Subject: Main breakers for our ships' switchboards

Dear design office,

We build ships' main switchboards and need a three-pole draw-out air circuit breaker, with its cradle, for generators and bus ties. A ship can't wait for a dead board, so the crew must be able to isolate, test and change a breaker from the front while the busbars stay live. We expect to take 1,000 a year.

It carries 1600 A at 660 V, 50 or 60 Hz, in air at 45 °C and under steady engine vibration. It must break 100 kA at 460 V, carry 50 kA for one second, withstand 8 kV impulses, and pass its type test to IEC 60947-2. It has to trip on overcurrent with no control supply at all, and also when the 220 V AC sensing voltage fails. An opening command must win even while the breaker is closing.

The compartment allows 450 mm width, 650 mm height and 700 mm depth, from the controls at rest to the ends of the terminals. Breaker and cradle together may weigh 110 kg. Four M10 bolts in the floor stand 316 mm apart across and 300 mm apart in depth. Our busbars take DIN 43673 ends 50 mm wide, with M12 holes 20 and 60 mm from the end. They stand 105 mm apart across the phases, and 110 mm apart in height.

The control supply is 24 V DC, fused at 15 A. After closing, the breaker should be ready to close again within 30 seconds. With the supply dead, one person must still be able to close it, using no more than 250 N. Live terminals must cover themselves when the breaker is disconnected or out.

This is a middle-priced product. The maker is a switchgear builder with sheet-metal, machining and moulding shops. It has no foundry or forge, and its deburring drum takes nothing longer than 300 mm.

Regards,
Purchasing, switchboard division

**Design reasoning**

**What a fault does to the layout**

The rated current is the easy part. A fault of 50 kA has a first peak of about 105 kA, and one of 100 kA reaches about 220 kA. With phases 105 mm apart, 105 kA pushes neighbouring bars with 2 × 10⁻⁷ × 105,000² / 0.105 = 21 N per millimetre. At 220 kA it is 92 N. Most sizes follow from these peaks.

The busbars fix the pole pitch, so the three poles take 301 mm. A mechanism beside them would add 121 mm, and cradle and ledges 87 mm: 509 mm, where 450 are allowed. I put the mechanism in front of the poles, with the arc chutes above them. That spends depth, of which there is more.

Each pole has two straight copper conductors of 50 × 20 mm. They carry 1.6 A/mm², and 50 kA for one second warms them by only about 13 K. Between them stand six main fingers, each 6.35 × 26 mm, and one arcing finger that makes first and breaks last.

At 220 kA the current tries to part each main tip with about 380 N. Springs alone would need four times the 97 N that they now put on each tip, and the closing mechanism would have to grow to match. Instead each finger pivots between its tip and its braid. The tail is 52 mm long and the head 44 mm, so the current loop presses the tip shut, and both forces grow alike with the current.

The price is thrust on the push rods, which I estimate at 13.7 kN on an outer pole. It bends the 16 mm pin in the contact carrier with 13.7 kN × 16.6 mm / 402 mm³ = 565 MPa, so that pin is hardened 42CrMo4. A thrust bar, pinned to both mechanism frames and to the shelf, carries the load on. No joint on this path relies on friction alone.

Open main tips stand about 34 mm apart. The arc runs up a steel runner into twelve notched plates at 7 mm pitch, and the gas leaves upward through a 58 × 88 mm vent, away from the operator.

**Closing on a 15 A supply**

The contacts need 46 J in about 50 ms. A solenoid would have to deliver 920 W, which is 38 A at 24 V before any loss. A direct hand lever would close as fast as the hand moves, which is no way to close onto a fault. So two springs store 23 J each, and a cam straightens a toggle.

The springs are charged to 10° past dead centre. There their two 1020 N leave only 2 × 1020 N × 4.1 mm = 8 N m on the shaft, which a prop holds under a needle roller. A small coil can draw that prop away.

Motor and handle each drive a ratchet of 10° pitch. The peak torque is 29 N m. The motor's rod then carries 600 N on a 7.5 mm eccentric, or 4.5 N m before friction. The gear motor gives 5 N m steadily and 10 at its peak. From fully run down it takes 19 turns at 60 rpm. By hand it takes at most seven strokes of three teeth, with about 100 N at the grip before friction.

The toggle's foot hangs on a latch, and the latch rests on a half shaft. Turn the half shaft and the toggle collapses, also in the middle of closing. Needle bearings keep the tripping torque to about 0.3 N m. At the first peak of a 100 kA fault it rises to about 1.0 N m, and the overcurrent magnet gives 56 N × 24 mm = 1.3 N m. Three current transformers power that trip, so it needs no supply. A second magnet, held by the 220 V sensing voltage, lets a spring trip the same shaft.

**In, out, and dead behind the shutter**

The sprung contact fingers sit on the breaker, where they can be inspected on the bench. On the cradle they would be live whenever they needed attention. A key turns a Tr16 × 4 screw eleven times, and two cranks move the breaker 60 mm. Halfway, in test, the fingers stand 11 mm clear of the stabs while the control contacts still touch. Ramp levers lift an insulating shutter on the way in, and it falls by its own weight on the way out.

A 100 kA fault pushes the breaker out with an estimated 26 kN. If the cranks held that, the 20 mm shaft between them would see over 500 MPa in shear. So two M8 screws of class 12.9 fix the breaker to the cradle. Each takes 10 kN, and the wheels and racking gear take the rest. With preload a screw sees at most (10 + 15.6) kN / 36.6 mm² = 700 MPa, against a proof stress of 970. The bending from the lug's offset has still to be worked out.

**Making a thousand a year without castings**

Frames are S235 sheet, 3 mm thick, laser-cut, folded and zinc-plated. The mechanism's frames are 4.76 mm plate with all pivots reamed in one jig. Cam, ratchets, pawls, prop and trip latch are cut from 16MnCr5 and case-hardened, because they work on their edges. The bars behind the poles are stainless, since magnetic steel round these currents would heat.

Pole housings, barrier, terminal base and chutes are pressed in glass polyester (BMC). It insulates and stands heat, but it is brittle, so the corners between main walls are rounded 2 to 4 mm, and all walls have draft. The 96 isolating fingers and 18 main fingers of each breaker earn blanking dies. The three arcing fingers don't, and are laser-cut. Escutcheon, buttons and coil formers are injection moulded.

I buy the gear motor, auxiliary switch, counter, relay, snap switches, bearings, braids and fasteners.

**Putting it together**

Contacts and braids are brazed first, and poles, clusters and chutes are built on benches. The mechanism is built between its two frames. Mechanism and racking gear go onto the floor plate, then come the right side plate, the poles on their cross members, the left side plate and the shelf. Shims of 0.46 mm under the upper conductors set the contact wipe. Chutes, control contacts, looms and covers follow. The finished breaker is lowered onto the cradle's drawn-out rails, and the keepers are bolted to the cradle in front of its racking pins.

**Check against the brief**

- Width about 390 mm of 450, height 568 mm of 650, depth 606 mm of 700 with the handle at rest: met. While charging, the handle swings some 215 mm out in front of the covers.
- Mass: met only as drawn. My budget was 87 kg, but the pieces add up to about 98 kg, of which the breaker is 69. The 12 kg left to the limit must cover the stiffer terminal base and the feelers, whose weight isn't known yet.
- Busbar ends, their spacing and the floor bolts: met, with 50 mm ends, holes at 20 and 60 mm, spacings of 105 and 110 mm, and floor holes 316 × 300 mm apart.
- Supply: met in running. Motor and both pulse coils together draw 11 A of the fuse's 15. The motor's starting current is to be tested, and must be limited if the fuse can't stand it.
- Ready again in 30 s: met, with 19 s.
- Hand force under 250 N: met, about 120 N with friction. The 220 V sensing voltage must be there, though, or the breaker trips again.
- Trip without supply, on loss of voltage, and during closing: provided by the layout, to be tested.
- Terminals covered: met at disconnected and beyond, where the fallen shutter's bands, at least 56 mm high, lie before the 52 mm spouts. In test the shutter is still nearly open.
- 1600 A at 45 °C: to be tested. I expect about 100 W a pole.
- 50 kA for 1 s, 8 kV and vibration: to be tested. Screws in frames, mechanism and poles get thread locker.
- Type test to IEC 60947-2: not yet run, operating cycles included.
- Breaking 100 kA: not met yet, and the largest risk. The terminal base is sized for the 105 kA peak, not for 220. Before release it must be stiffened to hold (220 / 105)² = 4.4 times the force, which will add weight. Its ribs, and the screws that hold it to the cradle, have to be worked out for that, and the breaking is then to be tested.
- Isolating, testing and changing from the front: met, though the breaker's 69 kg need a hoist.
- Cost: not costed. Parts and hours must be priced before release.
- No castings or forgings: met. Deburring: by hand for plates longer than 300 mm, which the drum doesn't take. Their edges are broken with hand-held brushing machines on a bench, which adds labour to every breaker. The maker has no such bench yet, and sets it up before the first plates are cut.

Two weak spots stay open. Nothing senses whether the fixing screws are tight, and the 100 kA holds only if they are. Before release, each screw must get a feeler that keeps the breaker tripped at connected until the screw is home. Its linkage to the trip bar has still to be worked out, as it must let the breaker close in test, where the screws are out. A feeler can't feel tightness, and a slack screw that shakes back would trip a healthy generator, so both screws are set with a torque wrench, to 25 N m. That clamps each lug with about 25 N m / (0.2 × 8 mm) = 15.6 kN, against the fault's 10. The current transformers follow a fault only to about 28 kA, so above that the trip unit knows that the current is high, but not how high. Whether it can still hold its delay for one second at 50 kA needs working out; if not, the cores must grow. The model still has the terminal base without its stiffening, and it lacks the feelers on the fixing screws.

design.py (build123d, millimetres) builds the pieces and their assembly, and ends with product, the parts list, where each made piece names the folder of its shop programs. Part 1 of 8:

FILE: design.py
"""Three-pole draw-out air circuit breaker, 1600 A, 660 V, in its cradle: connected, open, springs charged.

y runs rearward from the face of the covers. Places in a side view are (y, z); angles count from +y toward +z.
"""
from collections import Counter, defaultdict, namedtuple
from math import acos, asin, atan2, cos, degrees, dist, radians, sin, tan

from build123d import *


# Stock and fits
THIN_T, COVER_T, BOX_T, FLAG_T, FRAME_T = 0.91, 1.52, 1.9, 2.28, 3.04
LINK_T, PLATE_T, CAM_T, BLOCK_T, HEAVY_T, LEVER_T = 4.76, 6.35, 9.53, 12.7, 15.88, 19.05
BEND = 2 * FRAME_T  # outside radius of the frames' bends
RUN, PRESS, PLAY = 0.06, 0.04, 0.24  # off a running shaft, on a pressed one, beside a lever
GROUND, REAMER = 0.01, 0.03  # where one plain pin has both fits: off the pin, and on or off its holes
CUTTER_R, BULL_R, RELIEF_R = 1.7, 0.76, 0.5  # inside corners: milled, on a milled floor, and of hardened pieces
WELD_BEVEL = 2.5  # where a weld is dressed flush
CORNER_R, GUARD_R, RIB_R, CHUTE_R = 2.5, 2, 1.5, 4  # inside corners of the glass polyester: between walls, at the terminals' guards, at the barrier's ribs, in the chutes
CLEAR = {3: 3.4, 4: 4.5, 5: 5.5, 6: 6.6, 8: 9, 10: 11}
PITCH = {3: 0.5, 4: 0.7, 5: 0.8, 6: 1, 8: 1.25, 10: 1.5, 16: 4}  # 16: the racking screw's trapezoidal thread
CORE = {3: 2.5, 4: 3.3, 5: 4.2, 6: 5, 8: 6.8, 10: 8.5}
HEXAGON = {6: (10, 4, 5.2), 8: (13, 5.3, 6.8), 10: (16, 6.4, 8.4)}  # across flats, head, nut
PAN_HEAD = {3: (5.6, 2.4), 3.5: (6.6, 2.9), 4: (8, 3.1), 5: (9.5, 3.7), 6: (12, 4.6)}
CAP_HEAD = {4: (7, 3), 5: (8.5, 4), 6: (10, 5), 8: (13, 6)}  # head, key
WASHER = {5: (5.3, 10, 1), 6: (6.4, 12, 1.6), 8: (8.4, 16, 1.6), 12: (13, 24, 2.5)}
CLINCH = {4: (5.4, 7.9, 2), 5: (6.4, 8.7, 2), 6: (8.7, 11, 4)}  # hole, body, height
CLIP = {8: (6, 12, 0.7), 10: (8, 16, 1)}  # by shaft: groove, outside, thickness
SIDES, SIDE_BUSH = (-1, 1), (20, 12, 2.5)  # of racking and pole shaft: bore, long, wall

# Coil springs: outside, wire, free length, active coils
SPRINGS = {"Closing": (34, 5, 132, 12), "Opening": (16, 2, 74, 24), "Contact": (8, 1.6, 33, 11), "Arcing": (8, 1.6, 34, 11), "Return": (8, 1, 39, 26), "Lever": (6, 0.7, 23, 19),
           "Pawl": (6, 0.6, 22, 20), "Button": (9, 0.8, 22, 7), "Release": (13, 0.7, 22, 4), "Overcurrent": (19, 1, 20, 3), "Undervoltage": (18, 1.3, 30.5, 5)}

# Covers
HEIGHT, SHELF_Z, COVER_BOTTOM = 565, 378, 25
UPPER_X, UPPER_DEPTH, LOWER_X, COVER_RETURN = 185, 42, 156, 12
UPPER_SCREW_X, UPPER_SCREW_Z, ROOF_SCREWS = 173, 391, [(-153, 34), (-23, 34)]
RATING_X, RATING_W, RATING_Z, RATING_SCREW_Z, RATING_TAB = -93, 158, (418, 546), 538, 36.5
POCKET_Z = 455
PANE_X, PANE_W, PANE_Z, PANE_T, PANE_SCREW_Z = 92, 135, (405, 558), 2, (410.5, 552.5)
LOWER_SCREW, FOOT_SCREW, DIMPLE, DIMPLE_D = (116, 348), (138, 54), 3, 13
CUTOUT_X, CUTOUT_Z = 63, (88, 357)  # its lower edge
SEAM_SLOT, GUIDE_PIN = (65, 365), (0, 356.5)
SIGHT_HOLE, COUNTER_WINDOW, KEY_WINDOW = (-115, 249), (95, 119, 282, 294), (104, 130, 33, 63)

# Escutcheon: left, right, bottom, top and front of its steps
FLANGE, BEZEL, PAD, LOCK_BLANK = (-93, 93, 104, 371, -40), (-70, 70, 115, 358, -53), (11.5, 65, 121, 280, -60), (27, 59, 125, 179, -62.5)
ESCUTCHEON_RIM, FRONT_PLATE_Y, WALL, LOW_STEP_WALL, BLEND = -31, -22, 2.5, 1.6, 0.8
SLOT_X, SLOT_Z = 10, (121.5, 303)
WINDOW_X, WINDOW_W, FLAG_Z, BUTTON_Z, BUTTON_FACE, COLLAR_Y = 43, 24, 252, 195, -57, -52
BUTTON_RIM, BUTTON_TRAVEL, BUTTON_LEG, BUTTON_BOSS, STEM_SEAT, STEM_FLOOR = 9, 4.5, (12, 2.4), 15, 6 - REAMER, 5  # leg: wide, thick
BUTTON_COLLAR_Y = BUTTON_FACE + BUTTON_RIM
ESCUTCHEON_SCREWS, ESCUTCHEON_SEAT = [(s * 18, z) for s in SIDES for z in (153, 273)], PAD[4] + 5.5

# Cradle
CRADLE_X, CRADLE_FRONT, CRADLE_BACK = 177, 20, 420
NOSE_Y, LEDGE_Z, LEDGE_X, LUG_Y, LUG_TOP, LUG_HOLE = -27, 352, 194, (245, 305), 563, (275, 535)
BASE_BOLTS = [(y, z) for y in (30, 215, 400) for z in (28, 60)]
FIXING_HOLES, AIR_INLET = [(s * 158, y) for s in SIDES for y in (60, 360)], (-110, 110, 205, 360, 15)
BOW_X, BOW_Y, BOW_H = 160, -28, 24
TOP_RAIL_Y, TOP_RAIL_Z, TOP_RAIL_BOLTS, TOP_RAIL_SLOTS = 372, 550, [(396, z) for z in (488, 505)], [((k - 1.5) * 102, 403) for k in range(4)]
STOP_BOLT, FIXING_SCREW, STOP_Y = (-7, 193), (167, 331), 36
STOP_LENGTH, FIXING_THREAD, FIXING_NECK, FIXING_LUG, LUG_TAIL = 120, 16, 2, (21, 14, 30), (5, 42)  # neck: between head and nut; lug: wide, thick, high; tail: thick, long
RAIL_X, RAIL_Z, RAIL_H, RAIL_TRAVEL, RAIL_TIE_Y = 157.5, 128, 64, 220, 368  # travel and tie
GUIDE_X, RAIL_SCREW_X, RAIL_SCREW_RISE, RAIL_END_X = CRADLE_X - BLOCK_T, 170.3, 18, (156.7, 177.5)
ROLLER_D, ROLLER_W, STUD_SOCKET, RAIL_ROLLERS = 20, 6.8, (6, 5), [(35, RAIL_Z), (122, RAIL_Z)]
RAIL_TOP = RAIL_Z + RAIL_H / 2
KEEPER_Y, KEEPER_H, KEEPER_BOLTS, WHEEL_GUIDE = 60, 30, [(y, 184) for y in (72, 99)], (159, 205, 275)  # guide: its inner face, front and back
GUIDE_GROOVE, GUIDE_LEAD = (-13.5, -8, 4.5), 3  # groove: from, to, deep

# Breaker frame
SIDE_X, FLOOR_Z, FRAME_FRONT = 151, 30, 8
FLOOR_TOP, SHELF_UNDER, SIDE_OUT = FLOOR_Z + FRAME_T, SHELF_Z - FRAME_T, SIDE_X + FRAME_T
WHEELS = [(y, RAIL_TOP + ROLLER_D / 2) for y in (66, 255)]
FLOOR_SCREWS, SHELF_BOLTS = [(y, 48) for y in (18, 95, 160)], [(y, 359) for y in (32.5, 121)]
SHELF_PINS, SIDE_PIN = [(SHELF_BOLTS[0][0] + s * 11.5, SHELF_BOLTS[0][1]) for s in SIDES], (6, 12)
BEAM_X, BEAM_Y, BEAM_Z, BEAM_BOLT = 172, (312, 358), (510, 547), (136, 527)
SIDE_LATCH, SIDE_LATCH_X, SIDE_LATCH_LIFT, FINGER_PIN, LATCH_REST = (110, 225), 160.5, 12, (8, 235), 35
SIDE_BACK, SIDE_TOP, EAR_Y, EAR_W, EAR_LEAN, EAR_REACH, EAR_HOLE = 313, 422, 175, 50, 35, 36, 22  # the lifting ears stand over the centre of gravity

# Earth contact
EARTH_X, EARTH_Y, EARTH_Z, EARTH_BOLT = FRAME_T + LINK_T / 2 - SIDE_X, 265, 52, (310, 45)
BLADE_Y, BLADE_H, BLADE_NOSE, BLADE_STUDS = (166, 320), 30, (2, 30), [(y, 48) for y in (174, 191)]  # nose: deep, angle
JAW_W, JAW_LEAN, JAW_FLARE, JAW_TOE, JAW_STUDS = 50, 3, 22, 24.5, [(17, s * 14) for s in SIDES]

# Poles
POLE_PITCH = 105
POLES = (-POLE_PITCH, 0, POLE_PITCH)
POLE_X, POLE_Y, POLE_Z, POLE_BACK, POLE_ROOM, POLE_FLOOR, POLE_DRAFT = 45.5, (150, 280), (190, 410), 268, 38.7, 8, 0.55
BARRIER_SCREWS, BARRIER_BOSS, BARRIER_LIP = [(s * 38.5, z) for s in SIDES for z in (214, 378)], 9.5, (2, 6, 0.3)  # lip: thick, deep, play
BARRIER_RIB, EDGE_RIB, CROSS_RIB, CROSS_RIB_Z = (6, 10), (12, 6), (3, 5), (214, 250, 335, 378)  # thick, deep; the rebound latch comes in over an edge rib
ROD_WINDOW, LEVER_WINDOW = (-6.5, 6.5, 273, 310), (-17, 17, 300, 323)
SHIELD, SHIELD_T, SHIELD_HOLE, SHIELD_PLAY, HOOK_Z, HOOK_LAP = (-23, 23, -65, 31), 1.5, (12, 21), 0.3, (262, 298), 3  # from the top of its hole
BAR_W, BAR_T, UPPER_Z, LOWER_Z, EAR_X, EAR_R, EAR_BOLT_X, STEM_END = 50, 20, 350, 240, 38, 2, 32, 355
BARS, BAR_WINDOW, CLUSTER_SCREWS = [(x, z) for x in POLES for z in (LOWER_Z, UPPER_Z)], (BAR_W + 3, BAR_T + 0.8), [(s * 14, 0) for s in SIDES]
CROSS_W, CROSS_H, INSERT_X, INSERT_Z, BOSS_Y, HOUSING_RIB = 25, 20, 22, (170, 396), 262, (43, 4, 40, 7.5)  # rib: from the middle, thick, long, high
CROSS_Y, CROSS_BOLT_Y, CROSS_PIN_Y, INSERTS = POLE_Y[1] + CROSS_W / 2, -5, 7, {8: (13, 14), 4: (8, 8)}  # by thread: across flats, long
CROSS_BOLTS, CROSS_PINS = ([(CROSS_Y + y, z) for z in INSERT_Z] for y in (CROSS_BOLT_Y, CROSS_PIN_Y))
HINGE, HINGE_D, FINGER_W, FINGER_PITCH, TIP_T, TIP_H = (232, LOWER_Z), 12, 26, 9, 3, 12
MAIN_X, FINGER_PIVOT, FINGER_TAIL = [k * FINGER_PITCH for k in (-3, -2, -1, 1, 2, 3)], (1, 66), (-11, 14)  # from the hinge, closed; tail: its lower front corner
FINGER_WASHER_T, FINGER_SHIM_T = 2, 1.4  # shim rings DIN 988, beside each finger and at the carrier's cheeks: a finger has 0.65 of side play
BRAID_W, BRAID_T, BRAID_LAYERS, BRAID_END = 8, 14, 7, 24  # end: behind the hinge
MAIN_RISE, ARCING_RISE, WIPE, ARCING_WIPE = UPPER_Z - LOWER_Z, 138, 5, 6.7
FIXED_Y, ARCING_BLOCK_H, RUNNER_SCREW_Y = HINGE[0] + FINGER_W / 2 + 2 * TIP_T, 26, 11
RUNNER_Z = UPPER_Z + BAR_T / 2 + ARCING_BLOCK_H
CHEEK_X, WEB_Y, ROD_PIN, STOP_RISE, SPRING_RISE, SEAT_SCREW = 34, -40, (-24, 64), 36, 93, (22.5, 86)  # from the hinge, closed
STOP_PIN_D, ROD_PIN_D, ROD_W, ROD_SHANK, SEAT_T, SEAT_Z = 6, 16, 19.8, 45, 12, (82, 100)
SHIM_T, SHIM_W, SHIMS = 0.46, 8.2, 2  # under each ear of an upper conductor: none to four set the wipe
POCKET_Y, NOTCH_Y, NOTCH_RISE, SEAT_CHAMFER, SEAT_TILT = -35, -9, SPRING_RISE - 0.8, 1.6, 0.5  # tilt: room for a finger to rock on its spring
CT_Y, CT_D, CT_W, CT_SCREW_RISE, CT_AMPS = 288, 103, 37, 58, (1600, 5)
CT_CORE, CT_WINDING = (35.5, 45, 7.5, 29.5), (29.5, CT_D / 2 - 2.2, 2, CT_W - 2)  # inner and outer radius, front and back
CLUSTER_X, CLUSTER_REACH, CLUSTER_SEAT, CLUSTER_SPRING = [(k - 1.5) * 12.7 for k in range(4)], 25, 21, (21, 5.5, 0.76)  # spring: half span, rise, thickness
CLUSTER_PAIR, CLUSTER_BAR = LINK_T + 0.08, 13  # pitch of the two fingers under one spring; half the bar of the frame that they sit on
CLUSTER_FLOAT, CLUSTER_BUSH, CLUSTER_BUSH_BORE = 1.5, [(7, FRAME_T + PLAY), (11, 1.5)], 4.3
STAB_Y, BASE_Y, TERMINAL_END, BASE_BOLT_X, POST_Z, BASE_BOLT_Z = 367.5, (407, CRADLE_BACK - FRAME_T), 510, 162, (228, 395), 310
TERMINAL_HOLE, TERMINAL_HOLES, STAB_BEVEL = 13.5, [(0, TERMINAL_END - 20), (0, TERMINAL_END - 60)], (3, 30)  # bevel: deep, angle
UPPER_PLAN, TERMINAL_PLAN = (FIXED_Y, POLE_BACK - SHIMS * SHIM_T, STEM_END), (BASE_Y[0] - 17, BASE_Y[0], TERMINAL_END, BAR_W / 2, STAB_Y)
LOWER_PLAN = (FIXED_Y, POLE_BACK, STEM_END, CHEEK_X - 0.4, HINGE[0] - BAR_T / 2)
SHUTTER_Y, SHUTTER_T, SHUTTER_TRAVEL, SHUTTER_LEVER_X, POST_THREAD = 363.5, 2, MAIN_RISE / 2, 168, 18
SHUTTER_PIVOT, SHUTTER_NOSE, SHUTTER_PIN, SHUTTER_SWING = (200, 320), (365, 357), (295, 300), 20
SPOUT_Y, SPOUT_H, SPOUT_WALL, MIDDLE_Z, GUARD_X = SHUTTER_Y + SHUTTER_T + 0.7, 52, 5, LOWER_Z + SHUTTER_TRAVEL, 148

# Arc chutes
CHUTE_Y, CHUTE_TOP, CAP_T, VENT_X, VENT_Y = (134, 280), 545, 8, 29, (160, 248)
CAP_Z = CHUTE_TOP - CAP_T
CHUTE_BOLTS, CAP_SCREWS = ([(s * 37, y) for s in SIDES] for y in (140.5, 273.5))
CAP_SEAT, CHUTE_LIP, CHUTE_FOOT, CHUTE_SCREWS = CHUTE_TOP - 3.5, 6, (INSERT_Z[1] + CROSS_H / 2, 418), [(s * 10, 285.5) for s in SIDES]
CHUTE_BAR, CHUTE_BAR_SIZE = (CHUTE_BOLTS[0][1], 392), (12, 25)  # its end bolts, and its section
STACK_X, STACK_Y, STACK_Z, LAMINATE_T, WALL_SETBACK = 32, (150, 266), POLE_Z[1] + 6, 3, 3  # the walls end short of the body's round corners
SPLITTER_Y, SPLITTER_Z, SPLITTER_H, SPLITTER_TABS = [164 + 7 * k for k in range(12)], 420, 85, (20, 65)
FRONT_RUNNER_Y, RUNNER_W, RUNNER_KNEE, RUNNER_TOE = 157, 24, -12, (7, -24)  # knee and toe: from the stack's foot
BAFFLE_Y, BAFFLE_Z, BAFFLE_TAB = (165, 205, 245), 511, 11  # tab

# Control contacts
WAYS = [(k - 3.5) * 9 for k in range(8)]
BLOCKS, BLOCK_X, BLOCK_SCREW_X = (-86, 0, 86), 42.5, 38.5
TONGUE_Y, STRIP_Z, TONGUE_SCREW_Y, SOCKET_Z, SOCKET_SCREW_Z = (296, 404), BEAM_Z[0] - 6.5, 335, 522, 534
STRIP_SCREW_Y, LEAF_SCREW_Y, LEAF_Y, LEAF_T, TONGUE_T, SOCKET_SCREW_X = 303, 409, 365, 0.46, 7, 18
LEAF_W, TAB_W, TAB_Y, SHROUD_Y, SHROUD_T, EMPTY_WAY = (4, 6.3), 4.8, (423, 430), 436, 3.7, 5  # leaf: at its tip and at its root
LEAF_PRELOAD, EARTH_PRELOAD, CLUSTER_PRELOAD = 7, 1.5, 5  # degrees by which the leaves are bent further than they sit

# Boxes on the shelf: left, right, front, back, top
BOXES = RELEASE_BOX, TRIP_BOX = (-165, -12, 14, 130, HEIGHT - COVER_T), (23, 165, 24, 112, 555)
TRAY_TOP, HOOD_SCREW_Z = SHELF_Z + BOX_T, 391
INNER_SEAM_Z = 480  # where hood and tray meet between the boxes
BONDING_SCREW, TOOTHED_T, TEST_JACK = (76, HOOD_SCREW_Z), 0.5, (136, 428)
LAMP_WINDOW = 52.5, 67.5, 482.5, 486  # no pick-up lamp is fitted behind it
FACE_Y, BOARD_Y, BOARD_T = 22, 35.5, 1.6
FACE_SCREWS = [(42, 422), (150, 422), (42, 545), (135, 545)]
DIAL_PITCH, DIAL_SWEEP, DIAL_STEPS, TICK_R, TICK = 16.6, 270, 7, 5.8, (2.2, 0.4, 0.3)  # tick: long, wide, deep
DIALS = [(77 + k * DIAL_PITCH, 528.5) for k in range(4)] + [(77 + k * DIAL_PITCH, 507.5) for k in (1, 2)]
INPUT_STRIP, INPUT_PITCH, OUTPUT_STRIP, OUTPUT_PITCH, STRIP_HOLE = (151, 499), 14, (56.5, 423), 9.5, 1.5
STRIP_H, STRIP_SEAT, STRIP_THREAD = 21, 17.5, 8.5  # over the board: the lugs lie 4 before the face
TRIP_BOARD, RELEASE_BOARD, BOARD_HOLE, RELEASE_PLUGS = (29, 160, 405, 550, 2), (-151, -26, 464, 546, 2), 3.2, [(-128, 476), (-50, 476)]
TRANSFORMER, RELEASE_PILLARS, RELEASE_BOARD_Y = (-103, 88), [(x, z) for x in (-145, -32) for z in (470, 540)], 112

# Racking gear
RACK_X, RACK_Z, RACK_SHAFT, RACK_CRANK, RACK_TRAVEL, RACK_CRANK_X = 118, 48, (135, 98), 76, 60, 134.7
RACK_LEAN, RACK_D, RACK_PIN_D, RACK_TIP_D, RACK_SPIGOT = 10, 20, 16, 10, 14  # the cranks lean back, so that their pins stand lowest at disconnected
NUT_W, NUT_L, NUT_H, TRUNNION_X, FRONT_BLOCK_Y, BLOCK_BOLT_X = 32, 28, 26, 9.5, 26, 13
SCREW_D, SCREW_TAIL, KEY_SQUARE, KEY_DEPTH, COLLAR_D, COLLAR_L = 16, 11, 11, 16, 20, 12
THRUST_BOLT = (FRONT_BLOCK_Y + BLOCK_T / 2, RACK_Z)

# Position flag and racking interlocks
SLIDE_X, SLIDE_Y, SLIDE_W, SLIDE_FACE_Y, SLIDE_STUD_Z = 130, 60, 20, 3, (135, 235)
POSITION_ARM, POSITION_MARK, SHUTTER_CRANK_X, KEY_SHUTTER_RISE = 40, 7, 122, 6  # the buffers' stroke lifts the key shutter by 3.7
INTERLOCK_ARM, INTERLOCK_ANGLE, INTERLOCK_X, INTERLOCK_ROLLER, ROCKER_SWING = 52, 113, 40.75, 10, 2.2

# Operating mechanism
MECH_X, MECH_BACK, SPACER, SPACER_BOLT_X, FRAME_PIN = 56, 140, 16, 40, 120
MECH_OUT = MECH_X + LINK_T
FLOOR_SPACERS = [(y, FLOOR_TOP + SPACER / 2) for y in (17, 141)]
SHELF_SPACERS = SHELF_SPACER, THRUST_BAR = [(y, SHELF_UNDER - SPACER / 2) for y in (17, 112)]
THRUST_W, THRUST_PIN, THRUST_PIN_X, THRUST_PINS = 40, (8, 16), (-32, -16, 16, 32), [(THRUST_BAR[0] + s * 12, THRUST_BAR[1]) for s in SIDES]
FRONT_PLATE_SCREWS, COUNTER_SCREWS = [(-11, z) for z in (112, 335)], [(x, 336) for x in (101, 131)]
CAM_SHAFT, POLE_SHAFT, LATCH_PIVOT, TRIP_SHAFT = (61, 213), (100, 320), (48, 322), (48, 358)
HANDLE_PIVOT, MOTOR, ANCHOR_BAR, ROCKER_PIVOT, FLAG_PIVOT = (-10, 140), (104, 66), (61, 82), (12, 102), (28, FLAG_Z)
CAM_HEX, CAM_R, CAM_LOBE, CAM_CLIFF, CAM_CREST, CAM_ROLLER_R, CAM_POCKET = 19, 48, 16.2, 39.5, 232, 10, 11
LEVER_R, LEVER_OPEN, MAIN_LINK, TIE_LINK, LATCH_ARM, LATCH_SET = 40, -63, 69.5, 85, 52, 239.5
TIE_LINK_X, MAIN_LINK_X, LATCH_PIN_X, TOGGLE_PIN_X = 7.5, 12.6, 10.1, 15.2
CLEVIS, POLE_PIN_X, HALF_SHAFT_W, ANCHOR_SEAT = (10, 32), LEVER_T / 2 + 0.2, 12, (36, 7)  # seat: wide, over the axis
FREE_RUN, LATCH_SWING, LATCH_STOP_R, LATCH_STOP_ANGLE = 7, 40, 21.5, 60
LATCH_YIELD = 8  # the tripped latch gives so far when the poles are barred shut past the cam's cliff
LATCH_PLAY, NOSE_R = 1.5, dist(LATCH_PIVOT, TRIP_SHAFT) - 0.3  # the latch resets 1 mm past the half shaft, and comes back onto it as the toggle takes the load
LATCH_PLATE = 12, 31, -9.5, 36.5, 80.4  # radii of hub and rim; angles at which the rim begins, and the nose begins and ends
TEETH, RATCHET_R, ROOT_R, RATCHET_X, PAWL_R, PAWL_TAIL, PAWL_POST = 36, 50, 46, 32, 62, 12, (64, 24)
FIRST_TOOTH, TOOTH_LEAN, TOOTH_LAND = -3, 1.2, 0.6
HOLDING_ANGLE, HOLDING_LIFT, HOLDING_FOOT, HOLDING_NECK, CARRIER_EYE = 42.5, 6.6, (30, 8), 14, 28  # the stud's foot: across, thick
CRANK_R, CRANK_ANGLE, CRANK_X, CLOSING_X, OPENING_X, OPENING_POST = 20, 280, 69.3, 100, 82, (118, 195)  # charged: 10 degrees past dead centre
CLOSING_TURN = 450 - CRANK_ANGLE
CAM_BORE, SLEEVE_BORE = (CAM_HEX + 0.05, CRANK_ANGLE - 90, 1), 21.5  # across flats, where a corner points, and its radius; the sleeves ride on the hexagon's ground corners
HANDLE_STROKE, HANDLE_ARM, HANDLE_ARM_ANGLE, HANDLE_LINK, HANDLE_KNEE, GRIP = 50, 44, -68, 104.5, (-50, 176), (-88, 333)
HANDLE_D, HANDLE_BEND, HANDLE_ROOT, HANDLE_STOP_R, HUB_D = 13, 26, 7, 34, 16
GRIP_X, GRIP_D, GRIP_TOP, GRIP_SOCKET = 36, (17.5, 11.5), 6.5, 15  # across: at the middle and at the ends
ECCENTRIC, ECCENTRIC_D, MOTOR_ROD, MOTOR_X, MOTOR_FOOT, MOTOR_CIRCLE = 7.5, 34, 114, -1, 10, 32
MOTOR_KEY, KEY_PLACE, KEYWAY, MOTOR_SEAT, BROACH_ROOM, SET_SCREW_X = (3, 16), 12.5, (2.2, 5.4), (2, 22), 11.5, 18  # keyway: its floors in shaft and hub, DIN 6885
STOP_ROLLER_R, STOP_ROLLER_ANGLE, PROP_REACH, PROP_X, BUTTON_Y = 36, 285, 60, 41.5, 3
STOP_ROLLER_D, STOP_BEARING, STOP_COLLAR, PROP_FACE = 16, (8, 12, 8), 1, (-6.6, 8, 4.8)  # HK 0808; face: from and to which angle, and how wide its cut is
TRIP_SWING, TRIP_RELEASE, TRIP_TORQUE, TRIP_BEARING = 15, 8, 300, (6, 10, 6)  # the latch presses with 320 N, and slips off at 8 degrees; N mm at a friction of 0.15, with the spring; HK 0606
TRIP_SEAT, STOP_SEAT = (cup[1] - REAMER for cup in (TRIP_BEARING, STOP_BEARING))  # a drawn cup is held by its fit alone
FAULT_TORQUE, PROP_TORQUE, PROP_RELEASE = 1020, 390, 1.7  # N mm: the half shaft under 1280 N at the first peak of 100 kA; the prop under 240 N, which lets go at 1.7 degrees
COIL_ARM, RELEASE_ARM, COIL_GAP, CLOSING_GAP, ROCKER_GAP, CLOSING_COIL = 24, 25, 2, 3, 3.3, (18, 114)  # gap: the plungers' run-up
TRIP_FLAT, TRIP_ARM_X, TRIP_SPINE, TRIP_TONGUE = 3.5, (47, MECH_X - PLAY), (14, 28), (-17.5, -6.5)  # of the trip bar, from its shaft
SPRING_X, HANDLE_SPRING_X, LATCH_SPRING_X = 50.7, 27, -10
LATCH_SPRING, RETURN_SPRING = 26, 50  # between their pins
FLAG_X, FLAG_FACE_Y, FLAG_CRANK, FLAG_CRANK_X, FLAG_SWING, DISC_X, DISC_LOW = 53.5, -45, 20, 43.3, 13, 49.6, 18
SWITCH_CRANK, SWITCH_CRANK_X, SWITCH_LEVER_X, COUNTER_LEVER_X, COUNTER_SHAFT, AUX_REACH = 30, 90, 95.2, 133, (22, 288), 60
CUTOFF_PIVOT, DISC_HIGH = (29, 231), 27
BUFFER_ARM, BUFFER_D, BUFFER_W, BUFFER_BAR_D = 32.4, 44, 20, 12
REBOUND_X, REBOUND_FALL, REBOUND_THROW, REBOUND_SLOT, POLE_PIN_HEAD = 120.7, 5, 10, (18, -75), (14, 10)  # slot: radius, angle; head: across, long
CLOSE_PIVOT, CLOSE_HANGER, CLOSE_LEVER_X, CLOSE_STEM_Y, CLOSE_HOOK = (42, 268), (-14, 258), 48.26, -12, (-5, 197.5)
RELAY, RELAY_SIZE, RELAY_SCREW = (15, 129), (21.5, 28, 36), 19

# Snap switches, from the lever's pivot
SNAP_W, SNAP_ROLLER, SNAP_ROLLER_D, SNAP_SCREWS, SNAP_TAGS, SNAP_THROW = 6.4, (5.6, -18), 4.8, [(-8, -15), (-8, -3)], (-13, -13), 11
ALARM_PRESSED, SWITCH_SPACER, POSITION_NOTCH_Z, POSITION_NOTCH = 9, 20, 204, (2.5, 3, 9)  # notch: deep, floor, mouth
CHARGE_PRESSED, CHARGE_SPACER, CHARGE_ANGLE, CRANK_NOSE = 8, 10, 290, 12

# Plunger magnets: plunger and its tip, axis over the yoke's back, the yoke's sheet, width, length and legs beyond the axis, winding, pole,
# spring with the gap shut, screws and their place below the pole's end, the windings' shares
Magnet = namedtuple("Magnet", "core tip axis t width length legs coil pole spring screw seat shares")
PULSE = Magnet(10, 4.5, 13.1, FLAG_T, 28, 40, 10, 19, 12, 7, 3, 28, (1,))  # closing coil and shunt trip: starts with 17 N at 100 W, has 22 N after 2 mm and 30 N after 4.5
FAULT = Magnet(16, 7, 20.5, LINK_T, 34, 48, 13.5, 27, 15, 7, 3, 28, (1,))  # overcurrent trip: the same ampere-turns give 43, 56 and 77 N
HOLD = Magnet(14, 10.5, 21, FRAME_T, 32, 48, 14, 33, 15, 14, 4, 36, (0.58, 0.42))  # undervoltage release: pulls in with 20 N at 40 W, and holds with 65 N at 4 W against its spring's 21
POLE_CUP, SPIGOT = (11.5, 5.5), (HOLD.tip, 6.3)  # across and long: the cup's rim draws the undervoltage plunger's spigot in, its flat floor holds it
COIL_STROKE, CONE, CONE_FLOOR, PLUNGER_PLAY, PLUNGER_HEAD, POLE_FLANGE, YOKE_SCREW = 7, 30, 6.5, 0.1, 2, 1, 8  # cone: half its angle; floor: of the overcurrent pole's; screw: from the axis
PUSH_PIN, PUSH_PIN_HEAD, PUSH_PIN_SEAT, POLE_BORE, PLUNGER_STEM = (3, 23), (6, 1.5), 8, 3.2, (5, 28)
BOBBIN_WALL, BOBBIN_CHEEK, BOBBIN_HUB, BOBBIN_PLAY, BOBBIN_BLEND = 1, 1.2, 0.8, 0.2, 0.4

# Transformer of the undervoltage release, EI 66
EI, EI_STACK, EI_PLAY, EI_BARREL, EI_CHEEK, EI_BUILD, STRAP_T, STRAP_SCREW_X = 66, 22, 0.25, 25, 1.4, 8.5, 1.21, 41

# Looms: places of ties and holes
BEAM_TIES, BEAM_TIE_Z, FRONT_TIES = (-98, -40, 26, 62, 100), 532, [(s * 18, 218) for s in SIDES] + [(0, 328)]
UPPER_TIES, LOWER_TIES = [(225, 405), (160, 366)], [(24, z) for z in (268, 200, 110)]
LOOM_WINDOW, CT_HOLE, LOOM_BAR, FRAME_HOLES, TRAY_HOLE = (52, 108, 348, 371), (298.5, 362), (292, 314), [(8, 222), (24, 70)], (-122, 34)
CROSS_HOLE, ALARM_TIE, POSITION_TIE, CHARGE_TIE = (7, 326), (26, 276), (92, 214), (52, 140)

CUT, KEEP = Mode.SUBTRACT, Mode.INTERSECT


def polar(r, angle, centre=(0, 0)):
    return centre[0] + r * cos(radians(angle)), centre[1] + r * sin(radians(angle))


def heading(a, b):
    return degrees(atan2(b[1] - a[1], b[0] - a[0]))


def less(a, b):
    return a[0] - b[0], a[1] - b[1]


def swung(point, angle, pivot=(0, 0)):
    """Where a point of a lever lies when the lever stands on its pivot at that angle."""
    return polar(dist(point[:2], (0, 0)), heading((0, 0), point) + angle, pivot)


def knee(a, first, b, second, side):
    """The pin between two links that hang on a and b."""
    span = dist(a, b)
    return polar(first, heading(a, b) + side * degrees(acos((first**2 + span**2 - second**2) / (2 * first * span))), a)


# Places that follow from the links
LEVER_PIN, LATCH_PIN = polar(LEVER_R, LEVER_OPEN, POLE_SHAFT), polar(LATCH_ARM, LATCH_SET, LATCH_PIVOT)
CAM_ROLLER = knee(LATCH_PIN, TIE_LINK, LEVER_PIN, MAIN_LINK, -1)
CLOSED_ROLLER = knee(CAM_SHAFT, CAM_R + CAM_ROLLER_R, polar(LATCH_ARM, LATCH_SET + LATCH_PLAY, LATCH_PIVOT), TIE_LINK, -1)
CLOSED_PIN = knee(POLE_SHAFT, LEVER_R, CLOSED_ROLLER, MAIN_LINK, 1)
POLE_SWING = heading(POLE_SHAFT, CLOSED_PIN) - LEVER_OPEN
PUSH_ROD = round(dist(CLOSED_PIN, swung(ROD_PIN, 0, HINGE)), 1)
CARRIER_PIN = knee(HINGE, dist(ROD_PIN, (0, 0)), LEVER_PIN, PUSH_ROD, -1)
CARRIER_OPEN = heading(HINGE, CARRIER_PIN) - heading((0, 0), ROD_PIN)
ROD_LEAN, SHIELD_Y = heading(LEVER_PIN, CARRIER_PIN), POLE_Y[0] + SHIELD_PLAY / 2
SHIELD_EYE = polar((SHIELD_Y + SHIELD_T / 2 - LEVER_PIN[0]) / cos(radians(ROD_LEAN)), ROD_LEAN, LEVER_PIN)
SHIELD_Z = SHIELD_EYE[1] + ROD_W / 2 + SHIELD_PLAY
STOP_PIN = swung(less((FINGER_TAIL[0] - STOP_PIN_D / 2, STOP_RISE), FINGER_PIVOT), -WIPE, FINGER_PIVOT)
BUFFER = polar(BUFFER_ARM, LEVER_OPEN - 90, LEVER_PIN)
CRANK_PIN = polar(CRANK_R, CRANK_ANGLE, CAM_SHAFT)
SPRING_LEAN = heading(ANCHOR_BAR, CRANK_PIN) - 90
ARM_PIN = polar(HANDLE_ARM, HANDLE_ARM_ANGLE, HANDLE_PIVOT)
HAND_PAWL = knee(CAM_SHAFT, PAWL_R, ARM_PIN, HANDLE_LINK, 1)
GRIP_PIN = polar(11, heading(GRIP, HANDLE_KNEE), GRIP)
ECCENTRIC_AT = polar(ECCENTRIC, -90, MOTOR)
MOTOR_PAWL = knee(CAM_SHAFT, PAWL_R, ECCENTRIC_AT, MOTOR_ROD, 1)
HOLDING_PAWL = polar(PAWL_R, HOLDING_ANGLE, CAM_SHAFT)
HAND_ANGLE, MOTOR_ANGLE = heading(CAM_SHAFT, HAND_PAWL), heading(CAM_SHAFT, MOTOR_PAWL)
HOLDING_POST = swung((PAWL_TAIL, LATCH_SPRING), HOLDING_ANGLE - HOLDING_LIFT, HOLDING_PAWL)
STOP_ROLLER = polar(STOP_ROLLER_R, STOP_ROLLER_ANGLE, CAM_SHAFT)
PROP_PIVOT, PROP_FACE_R = polar(PROP_REACH, STOP_ROLLER_ANGLE - 90, STOP_ROLLER), PROP_REACH + STOP_ROLLER_D / 2 + 0.05
PROP_HOOK, ROCKER_HOOK, TRIP_HOOK = polar(15, -90, PROP_PIVOT), (9, 172), swung((sum(TRIP_TONGUE) / 2, -10), 0, TRIP_SHAFT)
PROP_POST, ROCKER_POST, TRIP_POST = polar(LATCH_SPRING, 0, PROP_HOOK), polar(LATCH_SPRING, 205, ROCKER_HOOK), polar(LATCH_SPRING, 195, TRIP_HOOK)
PROP_NOSE, CLOSE_POST = (BUTTON_Y + 5, BUTTON_Z), polar(LATCH_SPRING, 250, CLOSE_HOOK)
PROP_STOP = polar(9.5, heading(PROP_PIVOT, PROP_NOSE) + degrees(acos(5 / dist(PROP_PIVOT, PROP_NOSE))), [(a + b) / 2 for a, b in zip(PROP_PIVOT, PROP_NOSE)])
HANDLE_HOOK, LATCH_HOOK = polar(20, -40, HANDLE_PIVOT), polar(24, LATCH_SET, LATCH_PIVOT)
HANDLE_POST, LATCH_POST = polar(RETURN_SPRING, -80, HANDLE_HOOK), polar(RETURN_SPRING, 165, LATCH_HOOK)
HANDLE_STOP, TRIP_SCREWS = polar(HANDLE_STOP_R, 0, HANDLE_PIVOT), [(s * sum(TRIP_ARM_X) / 2, 0) for s in SIDES]
LATCH_STOP = polar(LATCH_STOP_R, LATCH_STOP_ANGLE, LATCH_PIVOT)
FLAG_CRANK_ANGLE = heading(POLE_SHAFT, FLAG_PIVOT) - POLE_SWING / 2
FLAG_PIN, FEELER = polar(FLAG_CRANK, FLAG_CRANK_ANGLE, POLE_SHAFT), polar(DISC_LOW + 2, 180, CAM_SHAFT)
SWITCH_WAY = heading(POLE_SHAFT, COUNTER_SHAFT)
SWITCH_PIN, AUX_SHAFT = polar(SWITCH_CRANK, SWITCH_WAY - POLE_SWING / 2, POLE_SHAFT), polar(AUX_REACH, SWITCH_WAY, POLE_SHAFT)
SWITCH_CRANKS = (-SWITCH_CRANK_X, SHUTTER_CRANK_X)  # auxiliary switch; key shutter and counter
AUX_SCREWS = [polar(10, a, AUX_SHAFT) for a in (0, 180)]
COIL_X, FAULT_X = MECH_OUT + PULSE.axis, MECH_OUT + FAULT.axis
PAWL_X, PAWL_SPRING_X = RATCHET_X + PLATE_T / 2, RATCHET_X + 10
CARRIER_X, DRIVE_LINK_X, ARM_X = (RATCHET_X + LINK_T / 2 - k * (LINK_T + PLAY) for k in (1, 2, 3))
ECCENTRIC_X = [DRIVE_LINK_X - LINK_T / 2 - PLAY + x for x in (-1.5, 0, 10)]
TRIP_COIL, RELEASE_COIL = (swung(at, 0, TRIP_SHAFT) for at in ((COIL_ARM, TRIP_FLAT - COIL_GAP), (-RELEASE_ARM, TRIP_FLAT + FRAME_T + COIL_GAP)))  # tips of the push pins, and of the plunger stem
PIN_TIP, HOLD_Z = POLE_FLANGE + PUSH_PIN_HEAD[1], TRAY_TOP + COIL_STROKE + PLUNGER_HEAD + HOLD.spring + HOLD.length
ALARM_ROLLER = polar(PIN_TIP + FAULT.length + FAULT.spring + COIL_STROKE + PLUNGER_HEAD + SNAP_ROLLER_D / 2, -90, TRIP_COIL)
ALARM_X, ALARM_PIVOT = MECH_OUT + SWITCH_SPACER + SNAP_W / 2, less(ALARM_ROLLER, swung(SNAP_ROLLER, 90 - ALARM_PRESSED))
POSITION_SWITCH_X, POSITION_SWITCH = SWITCH_SPACER + SNAP_W / 2 - SIDE_X, swung(SNAP_ROLLER, 0, (SLIDE_Y + SLIDE_W / 2 - POSITION_NOTCH[0] + SNAP_ROLLER_D / 2, POSITION_NOTCH_Z))
CHARGE_ROLLER = polar(CRANK_NOSE + SNAP_ROLLER_D / 2, CHARGE_ANGLE + degrees(asin(CRANK_R * sin(radians(CHARGE_ANGLE - CRANK_ANGLE)) / (CRANK_NOSE + SNAP_ROLLER_D / 2))), CRANK_PIN)
CHARGE_X, CHARGE_PIVOT = -MECH_OUT - CHARGE_SPACER - SNAP_W / 2, less(CHARGE_ROLLER, swung(SNAP_ROLLER, CHARGE_ANGLE - 180 - CHARGE_PRESSED))
REBOUND_STUD = swung(polar(*REBOUND_SLOT), LEVER_OPEN + 90, BUFFER)
SHUTTER_REST = swung((90, SHUTTER_PIN[1] - SHUTTER_PIVOT[1]), -SHUTTER_SWING, SHUTTER_PIVOT)
RACK_SWING = degrees(asin(RACK_TRAVEL / 2 / RACK_CRANK / cos(radians(RACK_LEAN))))
RACK_PIN, DRAWN_PIN = (polar(RACK_CRANK, 90 - RACK_LEAN - s * RACK_SWING, RACK_SHAFT) for s in SIDES)  # connected, disconnected
KEEPER_Z = DRAWN_PIN[1] + RACK_TIP_D / 2 + 1
NUT_TRAVEL = round(2 * (RACK_SHAFT[1] - RACK_Z) * tan(radians(RACK_SWING)), 2)
NUT_Y = RACK_SHAFT[0] + NUT_TRAVEL / 2
THREAD_END, SCREW_SHOULDER = NUT_Y + NUT_L / 2, NUT_Y - NUT_TRAVEL - NUT_L / 2
COLLAR_PIN_Y, REAR_BLOCK_Y = THREAD_END + COLLAR_L / 2, THREAD_END + COLLAR_L + 0.1
POSITION_PIN, POSITION_TRAVEL = polar(POSITION_ARM, 180 + RACK_SWING, RACK_SHAFT), round(2 * POSITION_ARM * sin(radians(RACK_SWING)), 2)
KEY_SHUTTER_DROP = SWITCH_PIN[1] - polar(SWITCH_CRANK, SWITCH_WAY + POLE_SWING / 2, POLE_SHAFT)[1]
NOTCHES = [INTERLOCK_ANGLE - k * RACK_SWING for k in (-1, 0, 1)]  # connected, test, disconnected
INTERLOCK_PIN, SLIDE_STUDS = polar(INTERLOCK_ARM, NOTCHES[0], RACK_SHAFT), [(SLIDE_Y, z) for z in SLIDE_STUD_Z]

AXES = {"X": Vector(1, 0, 0), "Y": Vector(0, 1, 0), "Z": Vector(0, 0, 1)}


# Sketches

def rect(u0, u1, v0, v1, r=0):
    return outline((u0, v0, r), (u1, v0, r), (u1, v1, r), (u0, v1, r))


def outline(*corners):
    """A polygon; a corner's third number is its radius."""
    points = [c[:2] for c in corners]
    if sum(a[0] * b[1] - a[1] * b[0] for a, b in zip(points, points[1:] + points[:1])) < 0:
        points.reverse()
    with BuildSketch() as s:
        Polygon(*points, align=None)
        for c in corners:
            if len(c) > 2 and c[2]:
                fillet(s.vertices().sort_by_distance((*c[:2], 0))[0], c[2])
    return s.sketch


def circles(d, *centres):
    with BuildSketch() as s:
        with Locations(*(centres or [(0, 0)])):
            Circle(d / 2)
    return s.sketch


def windows(w, h, *centres, r=0):
    with BuildSketch() as s:
        with Locations(*(centres or [(0, 0)])):
            RectangleRounded(w, h, r) if r else Rectangle(w, h)
    return s.sketch


def nut_seats(d, *centres):
    """Holes for clinch nuts."""
    return circles(CLINCH[d][0], *centres)


def hexagon(flats, angle=0, r=0):
    with BuildSketch() as s:
        RegularPolygon(flats / 2, 6, major_radius=False, rotation=angle)
        if r:
            fillet(s.vertices(), r)
    return s.sketch


def lobes(*eyes):
    """Eyes (u, v, radius), listed anticlockwise and joined by their tangents."""
    corners = []
    for a, b in zip(eyes, eyes[1:] + eyes[:1]):
        normal = heading(a, b) - degrees(acos((a[2] - b[2]) / dist(a[:2], b[:2])))
        corners += [polar(a[2], normal, a), polar(b[2], normal, b)]
    with BuildSketch() as s:
        Polygon(*corners, align=None)
        for u, v, r in eyes:
            with Locations((u, v)):
                Circle(r)
    return s.sketch


def sector(r, start, end):
    with BuildSketch() as s:
        with BuildLine():
            CenterArc((0, 0), r, start, end - start)
            Polyline(polar(r, end), (0, 0), polar(r, start))
        make_face()
    return s.sketch


def arc_slot(centre, r, start, end, width):
    with BuildSketch() as s:
        with BuildLine(mode=Mode.PRIVATE):
            path = CenterArc(centre, r, start, end - start)
        SlotArc(path, width)
    return s.sketch


def folded(t, *path, r=None):
    """Section of a bent sheet that lies to the left of the path; the inside radius is r, or one thickness."""
    ways = [heading(a, b) for a, b in zip(path, path[1:])]
    near, far, r = [path[0]], [polar(t, ways[0] + 90, path[0])], r or t
    for corner, before, after in zip(path[1:], ways, ways[1:]):
        turn = (after - before + 180) % 360 - 180
        near.append((*corner, r + t if turn > 0 else r))
        far.append((*polar(t / cos(radians(turn / 2)), before + turn / 2 + 90, corner), r if turn > 0 else r + t))
    return outline(*near, path[-1], polar(t, ways[-1] + 90, path[-1]), *far[::-1])


# Features

def pad(axis, start, end, sketch, mode=Mode.ADD, draft=0):
    """Extrudes a sketch of (y, z), (x, z) or (x, y) along X, Y or Z; with draft it narrows toward the end."""
    plane = {"X": Plane.YZ.offset(start), "Y": Plane.XZ.offset(-start), "Z": Plane.XY.offset(start)}[axis]
    extrude(plane * sketch, amount=abs(end - start), dir=AXES[axis] * (1 if end > start else -1), taper=draft, mode=mode)


def pierce(axis, *sketches):
    for sketch in sketches:
        pad(axis, -600, 600, sketch, CUT)


def blend(axis, r, *levels):
    """Rounds the edges that the last feature left at these levels."""
    fillet([edge for edge in edges(Select.LAST) for level in levels if all(abs((edge @ k).dot(AXES[axis]) - level) < 0.01 for k in (0, 0.5, 1))], r)


def inside_corners():
    """The edges at which two faces meet in a sharp hollow."""
    sides = defaultdict(list)
    for face in faces():
        for edge in face.edges():
            sides[edge].append(face.normal_at(edge @ 0.5))
    return ShapeList(edge for edge, normals in sides.items() if normals[0].cross(normals[-1]).dot(edge % 0.5) < -0.4)


def blind_thread(axis, start, end, d, *centres):
    """Tapped from start to end; the core hole runs on for the tap's lead."""
    pad(axis, start, end, circles(d, *centres), CUT)
    pad(axis, end, end + 2 * PITCH[d] * (1 if end > start else -1), circles(CORE[d], *centres), CUT)


def blank(t, *sketches):
    """A flat piece across X, about its middle plane."""
    for sketch in sketches:
        pad("X", -t / 2, t / 2, sketch)


def ease(r, *corners):
    """Rounds the corners of a flat piece that lie next to these places."""
    for at in corners:
        fillet(edges().filter_by(Axis.X).sort_by_distance((0, *at))[0], r)


def spindle(start, *steps, bore=0, lead=0.4):
    """Revolves steps of (diameter, length) about Z, with a lead-in at both ends."""
    z, points = start, []
    for d, length in steps:
        points += [(d / 2, z), (d / 2, z + length)]
        z += length
    first, last = points[0][0], points[-1][0]
    if lead:
        points = [(first - lead, start), (first, start + lead), *points[1:-1], (last, z - lead), (last - lead, z)]
    revolve(Plane.XZ * outline((bore / 2, start), *points, (bore / 2, z)), Axis.Z)


def turned(start, *steps, bore=0, lead=0.4, reliefs=()):
    """reliefs: diameter and place of round undercuts, into which the grinding wheel runs out at a shoulder."""
    with BuildPart() as p:
        spindle(start, *steps, bore=bore, lead=lead)
        for d, z in reliefs:
            revolve(Plane.XZ * circles(2 * RELIEF_R, (d / 2, z)), Axis.Z, mode=CUT)
    return p.part


def left_hand(right):
    with BuildPart() as p:
        mirror(right, Plane.YZ)
    return p.part


def clip_end(d, play=RUN):
    return (CLIP[d][0], CLIP[d][2] + 0.05), (d - play, 1.5)


def stud(collar, journal, d=8, spigot=8, plate=LINK_T):
    """A shouldered stud that is pressed into a plate, whose face is z = 0, and takes an E-clip."""
    return turned(-plate, (spigot + PRESS, plate), *[(d + 4, collar)] * (collar > 0), (d - RUN, journal), *clip_end(d))


def bolted_stud(thread, plate, *steps, reliefs=()):
    """A stud that is loaded far from its plate, whose face is z = 0: its spigot is pressed in, and a nut draws its shoulder tight."""
    run_out, spigot = 1.5 * PITCH[thread], plate - 0.5
    tail = WASHER[thread][2] + HEXAGON[thread][2] + 0.5
    return turned(-spigot - run_out - tail, (thread, tail), (thread - 1.6 * PITCH[thread], run_out), (thread + 2 + PRESS, spigot), *steps, reliefs=reliefs)


def link_pin(d, grip, play=RUN):
    """A headed pin that takes an E-clip; z = 0 is under the head."""
    return turned(-2, (d + 4, 2), (d - play, grip), *clip_end(d, play), reliefs=[(d - play, RELIEF_R)])


def spring_post(d, reach, neck):
    """A post pressed into a frame, with a neck for a spring's hook."""
    return turned(-LINK_T, (d - 2 + PRESS, LINK_T), (d, reach - 1.5), (neck, 3), (neck + 2, 1.5))


def link(length, d, r, big=None):
    with BuildPart() as p:
        blank(LINK_T, lobes((0, 0, r), (length, 0, r)))
        if big:
            blank(LINK_T, lobes((0, 0, big / 2 + 6), (1.4 * big, 0, r - 1)))
        pierce("X", circles(big or d), circles(d, (length, 0)))
    return p.part


def coil(outer, wire, free, length):
    r = (outer - wire) / 2
    eye = 2 * r if free < length else 0
    with BuildPart() as p:
        if eye:
            revolve(Plane.XY.offset(r) * circles(0.98 * wire, (r, 0)), Axis((0, 0, r), AXES["Y"]), 180)
            pad("Z", r, eye, circles(0.98 * wire, (-r, 0), (r, 0)))
            split(bisect_by=Plane.XY)
            mirror(about=Plane.XY.offset(length / 2))
        spindle(eye, (outer, length - 2 * eye), bore=outer - 2 * wire, lead=0)
    return p.part


# Standard parts

def make_bolt(d, length):
    with BuildPart() as p:
        flats, head, _ = HEXAGON[d]
        spindle(-length, (d, length), (flats * 1.15, head), lead=0.6)
        pad("Z", -length, head, hexagon(flats), KEEP)
    return p.part


def make_nut(d):
    with BuildPart() as p:
        flats, _, high = HEXAGON[d]
        spindle(0, (flats * 1.15, high), bore=d, lead=0.6)
        pad("Z", 0, high, hexagon(flats), KEEP)
    return p.part


def make_pan_screw(d, length):
    with BuildPart() as p:
        across, high = PAN_HEAD[d]
        revolve(Plane.XZ * outline((0, -length), (d / 2, -length), (d / 2, 0), (across / 2, 0), (across / 2, high, 0.6 * high), (0, high)), Axis.Z)
        for w, h in ((d, d / 4), (d / 4, d)):
            pad("Z", high / 2, high, windows(w, h), CUT)
    return p.part


def make_cap_screw(d, length):
    with BuildPart() as p:
        spindle(-length, (d, length), (CAP_HEAD[d][0], d))
        pad("Z", d / 2, d, hexagon(CAP_HEAD[d][1]), CUT)
    return p.part


def make_button_screw(length):
    with BuildPart() as p:
        revolve(Plane.XZ * outline((0, -length), (2.5, -length), (2.5, 0), (4.75, 0), (4.75, 0.4), (3.8, 2, 3), (1.9, 2.75), (0, 2.75)), Axis.Z)
        pad("Z", 1, 2.75, hexagon(3), CUT)
    return p.part


def make_washer(d):
    bore, outside, t = WASHER[d]
    return turned(0, (outside, t), bore=bore, lead=0)

def make_shim(t):
    return turned(-t, (18, t), bore=HINGE_D + 0.1, lead=0)


def make_set_screw():
    """Keeps the keyed eccentric from fretting on the motor's shaft."""
    with BuildPart() as p:
        spindle(-5, (4, 5))
        pad("Z", -2, 0, hexagon(2), CUT)
    return p.part


def make_motor_key():
    wide, long = MOTOR_KEY
    with BuildPart() as p:
        with BuildSketch():
            SlotOverall(long, wide)
        extrude(amount=wide)
        chamfer(p.edges().filter_by(Axis.Z, reverse=True), 0.2)
    return p.part


def make_clip(shaft):
    with BuildPart() as p:
        groove, outside, t = CLIP[shaft]
        pad("Z", 0, t, circles(outside))
        pierce("Z", circles(groove), rect(0, outside, -0.42 * groove, 0.42 * groove))
    return p.part


def make_dowel(d, length):
    return turned(0, (d, length), lead=d / 10)


def make_hardened_dowel(d, length):
    """Ground to m6."""
    return make_dowel(d + GROUND, length)


def make_spring_pin(d, length):
    return turned(-length / 2, (d, length), bore=0.6 * d, lead=d / 15)


def make_locating_pin(d, length):
    """A spring pin, driven flush with z = 0."""
    return turned(-length, (d, length), bore=0.6 * d, lead=d / 15)


def make_hook_pin(length):
    """Grooved pin with a neck, at z = 0, for a spring's hook."""
    return turned(2 - length, (4, length - 2.6), (2.8, 1.2), (4, 1.4), lead=0.3)


def make_insert(d, length=8):
    return turned(-length, (d + 1, length), bore=d, lead=0)


def make_clinch_nut(d):
    shank, body, high = CLINCH[d]
    return turned(-0.9, (shank, 0.9), (body, high), bore=d, lead=0)


def make_clinch_stud(d, length):
    """Its head lies flush in the sheet."""
    return turned(0, (d, length), lead=0)


def make_toothed_washer():
    with BuildPart() as p:
        with BuildSketch():
            Circle(4)
            Circle(2.15, mode=CUT)
            with PolarLocations(4, 8):
                Rectangle(2, 1.2, mode=CUT)
        extrude(amount=TOOTHED_T)
    return p.part


def make_bush(d, length, wall=3):
    return turned(wall - length, (d + 2 * wall, length - wall), (d + 4 * wall, wall), bore=d)


def make_plain_bush(d, length, wall=3):
    return turned(0, (d + 2 * wall, length), bore=d)


def make_needle_bearing(bore, d, width):
    return turned(0, (d, width), bore=bore)


# Cradle

def make_cradle_side_right():
    outer, ledge, back = CRADLE_X + FRAME_T, LEDGE_Z - BEND, CRADLE_BACK - BEND - 2
    with BuildPart() as p:
        pad("X", CRADLE_X, outer, outline(
            (CRADLE_FRONT, 6, 3), (back, 6, 3), (back, 515, 5), (LUG_Y[1], 515, 3), (LUG_Y[1], 546, 6), (288, LUG_TOP, 8), (260, LUG_TOP, 8),
            (LUG_Y[0], 550, 6), (LUG_Y[0], ledge - 2, 3), (CRADLE_FRONT, ledge - 2), (CRADLE_FRONT, 338), (NOSE_Y, 248, 15), (NOSE_Y, 164, 4), (CRADLE_FRONT, 156, 4)))
        pad("Y", CRADLE_FRONT, LUG_Y[0] - 8, folded(FRAME_T, (LEDGE_X, LEDGE_Z), (CRADLE_X, LEDGE_Z), (CRADLE_X, ledge - 3)))
        pad("Z", POST_Z[0] - 15, POST_Z[1] + 15, folded(FRAME_T, (outer, back - 1), (outer, CRADLE_BACK), (GUARD_X + 4, CRADLE_BACK)))
        pierce("X", circles(24, LUG_HOLE, (RAIL_TIE_Y, RAIL_Z)), circles(CLEAR[6], *BASE_BOLTS, *TOP_RAIL_BOLTS, *KEEPER_BOLTS, STOP_BOLT), circles(6, SHUTTER_PIVOT, SHUTTER_REST), circles(CLEAR[8], EARTH_BOLT))
        pierce("Y", nut_seats(6, *[(BASE_BOLT_X, z) for z in (*POST_Z, BASE_BOLT_Z)]))
    return p.part


def make_cradle_side_left():
    return left_hand(make_cradle_side_right())


def jaw_studs():
    return [swung(at, turn, (EARTH_X, EARTH_Y)) for turn in (180, 0) for at in JAW_STUDS]


def make_cradle_base():
    with BuildPart() as p:
        pad("Y", CRADLE_FRONT, CRADLE_BACK - 8, folded(FRAME_T, (-CRADLE_X, 72), (-CRADLE_X, 0), (CRADLE_X, 0), (CRADLE_X, 72)))
        pad("Z", 0, FRAME_T, rect(FRAME_T - BOW_X, BOW_X - FRAME_T, 0, CRADLE_FRONT))
        pierce("X", circles(CLEAR[6], *BASE_BOLTS), circles(CLEAR[8], EARTH_BOLT))
        pierce("Z", circles(CLEAR[10], *FIXING_HOLES), rect(*AIR_INLET))
        pierce("Z", circles(6, *jaw_studs()))
    return p.part


def make_base_bow():
    with BuildPart() as p:
        pad("Z", 0, BOW_H, folded(FRAME_T, (-BOW_X, CRADLE_FRONT), (-BOW_X, BOW_Y), (BOW_X, BOW_Y), (BOW_X, CRADLE_FRONT), r=5))
    return p.part


def make_top_rail():
    lip, leg = TOP_RAIL_Z - 24, TOP_RAIL_BOLTS[0][1] - 10
    with BuildPart() as p:
        pad("X", BEND + 2 - CRADLE_X, CRADLE_X - BEND - 2, folded(FRAME_T, (CRADLE_BACK, lip), (CRADLE_BACK, TOP_RAIL_Z), (TOP_RAIL_Y, TOP_RAIL_Z), (TOP_RAIL_Y, lip + 6)))
        pad("Y", TOP_RAIL_Y + BEND + 1, CRADLE_BACK - BEND - 1, folded(FRAME_T, (CRADLE_X, leg), (CRADLE_X, TOP_RAIL_Z), (-CRADLE_X, TOP_RAIL_Z), (-CRADLE_X, leg)))
        pierce("Z", windows(22, 8, *TOP_RAIL_SLOTS, r=3.9))
        pierce("X", nut_seats(6, *TOP_RAIL_BOLTS))
        pad("Y", BASE_Y[0], CRADLE_BACK, circles(CLEAR[4], *[(x + s * SOCKET_SCREW_X, SOCKET_SCREW_Z) for x in BLOCKS for s in SIDES]), CUT)
    return p.part
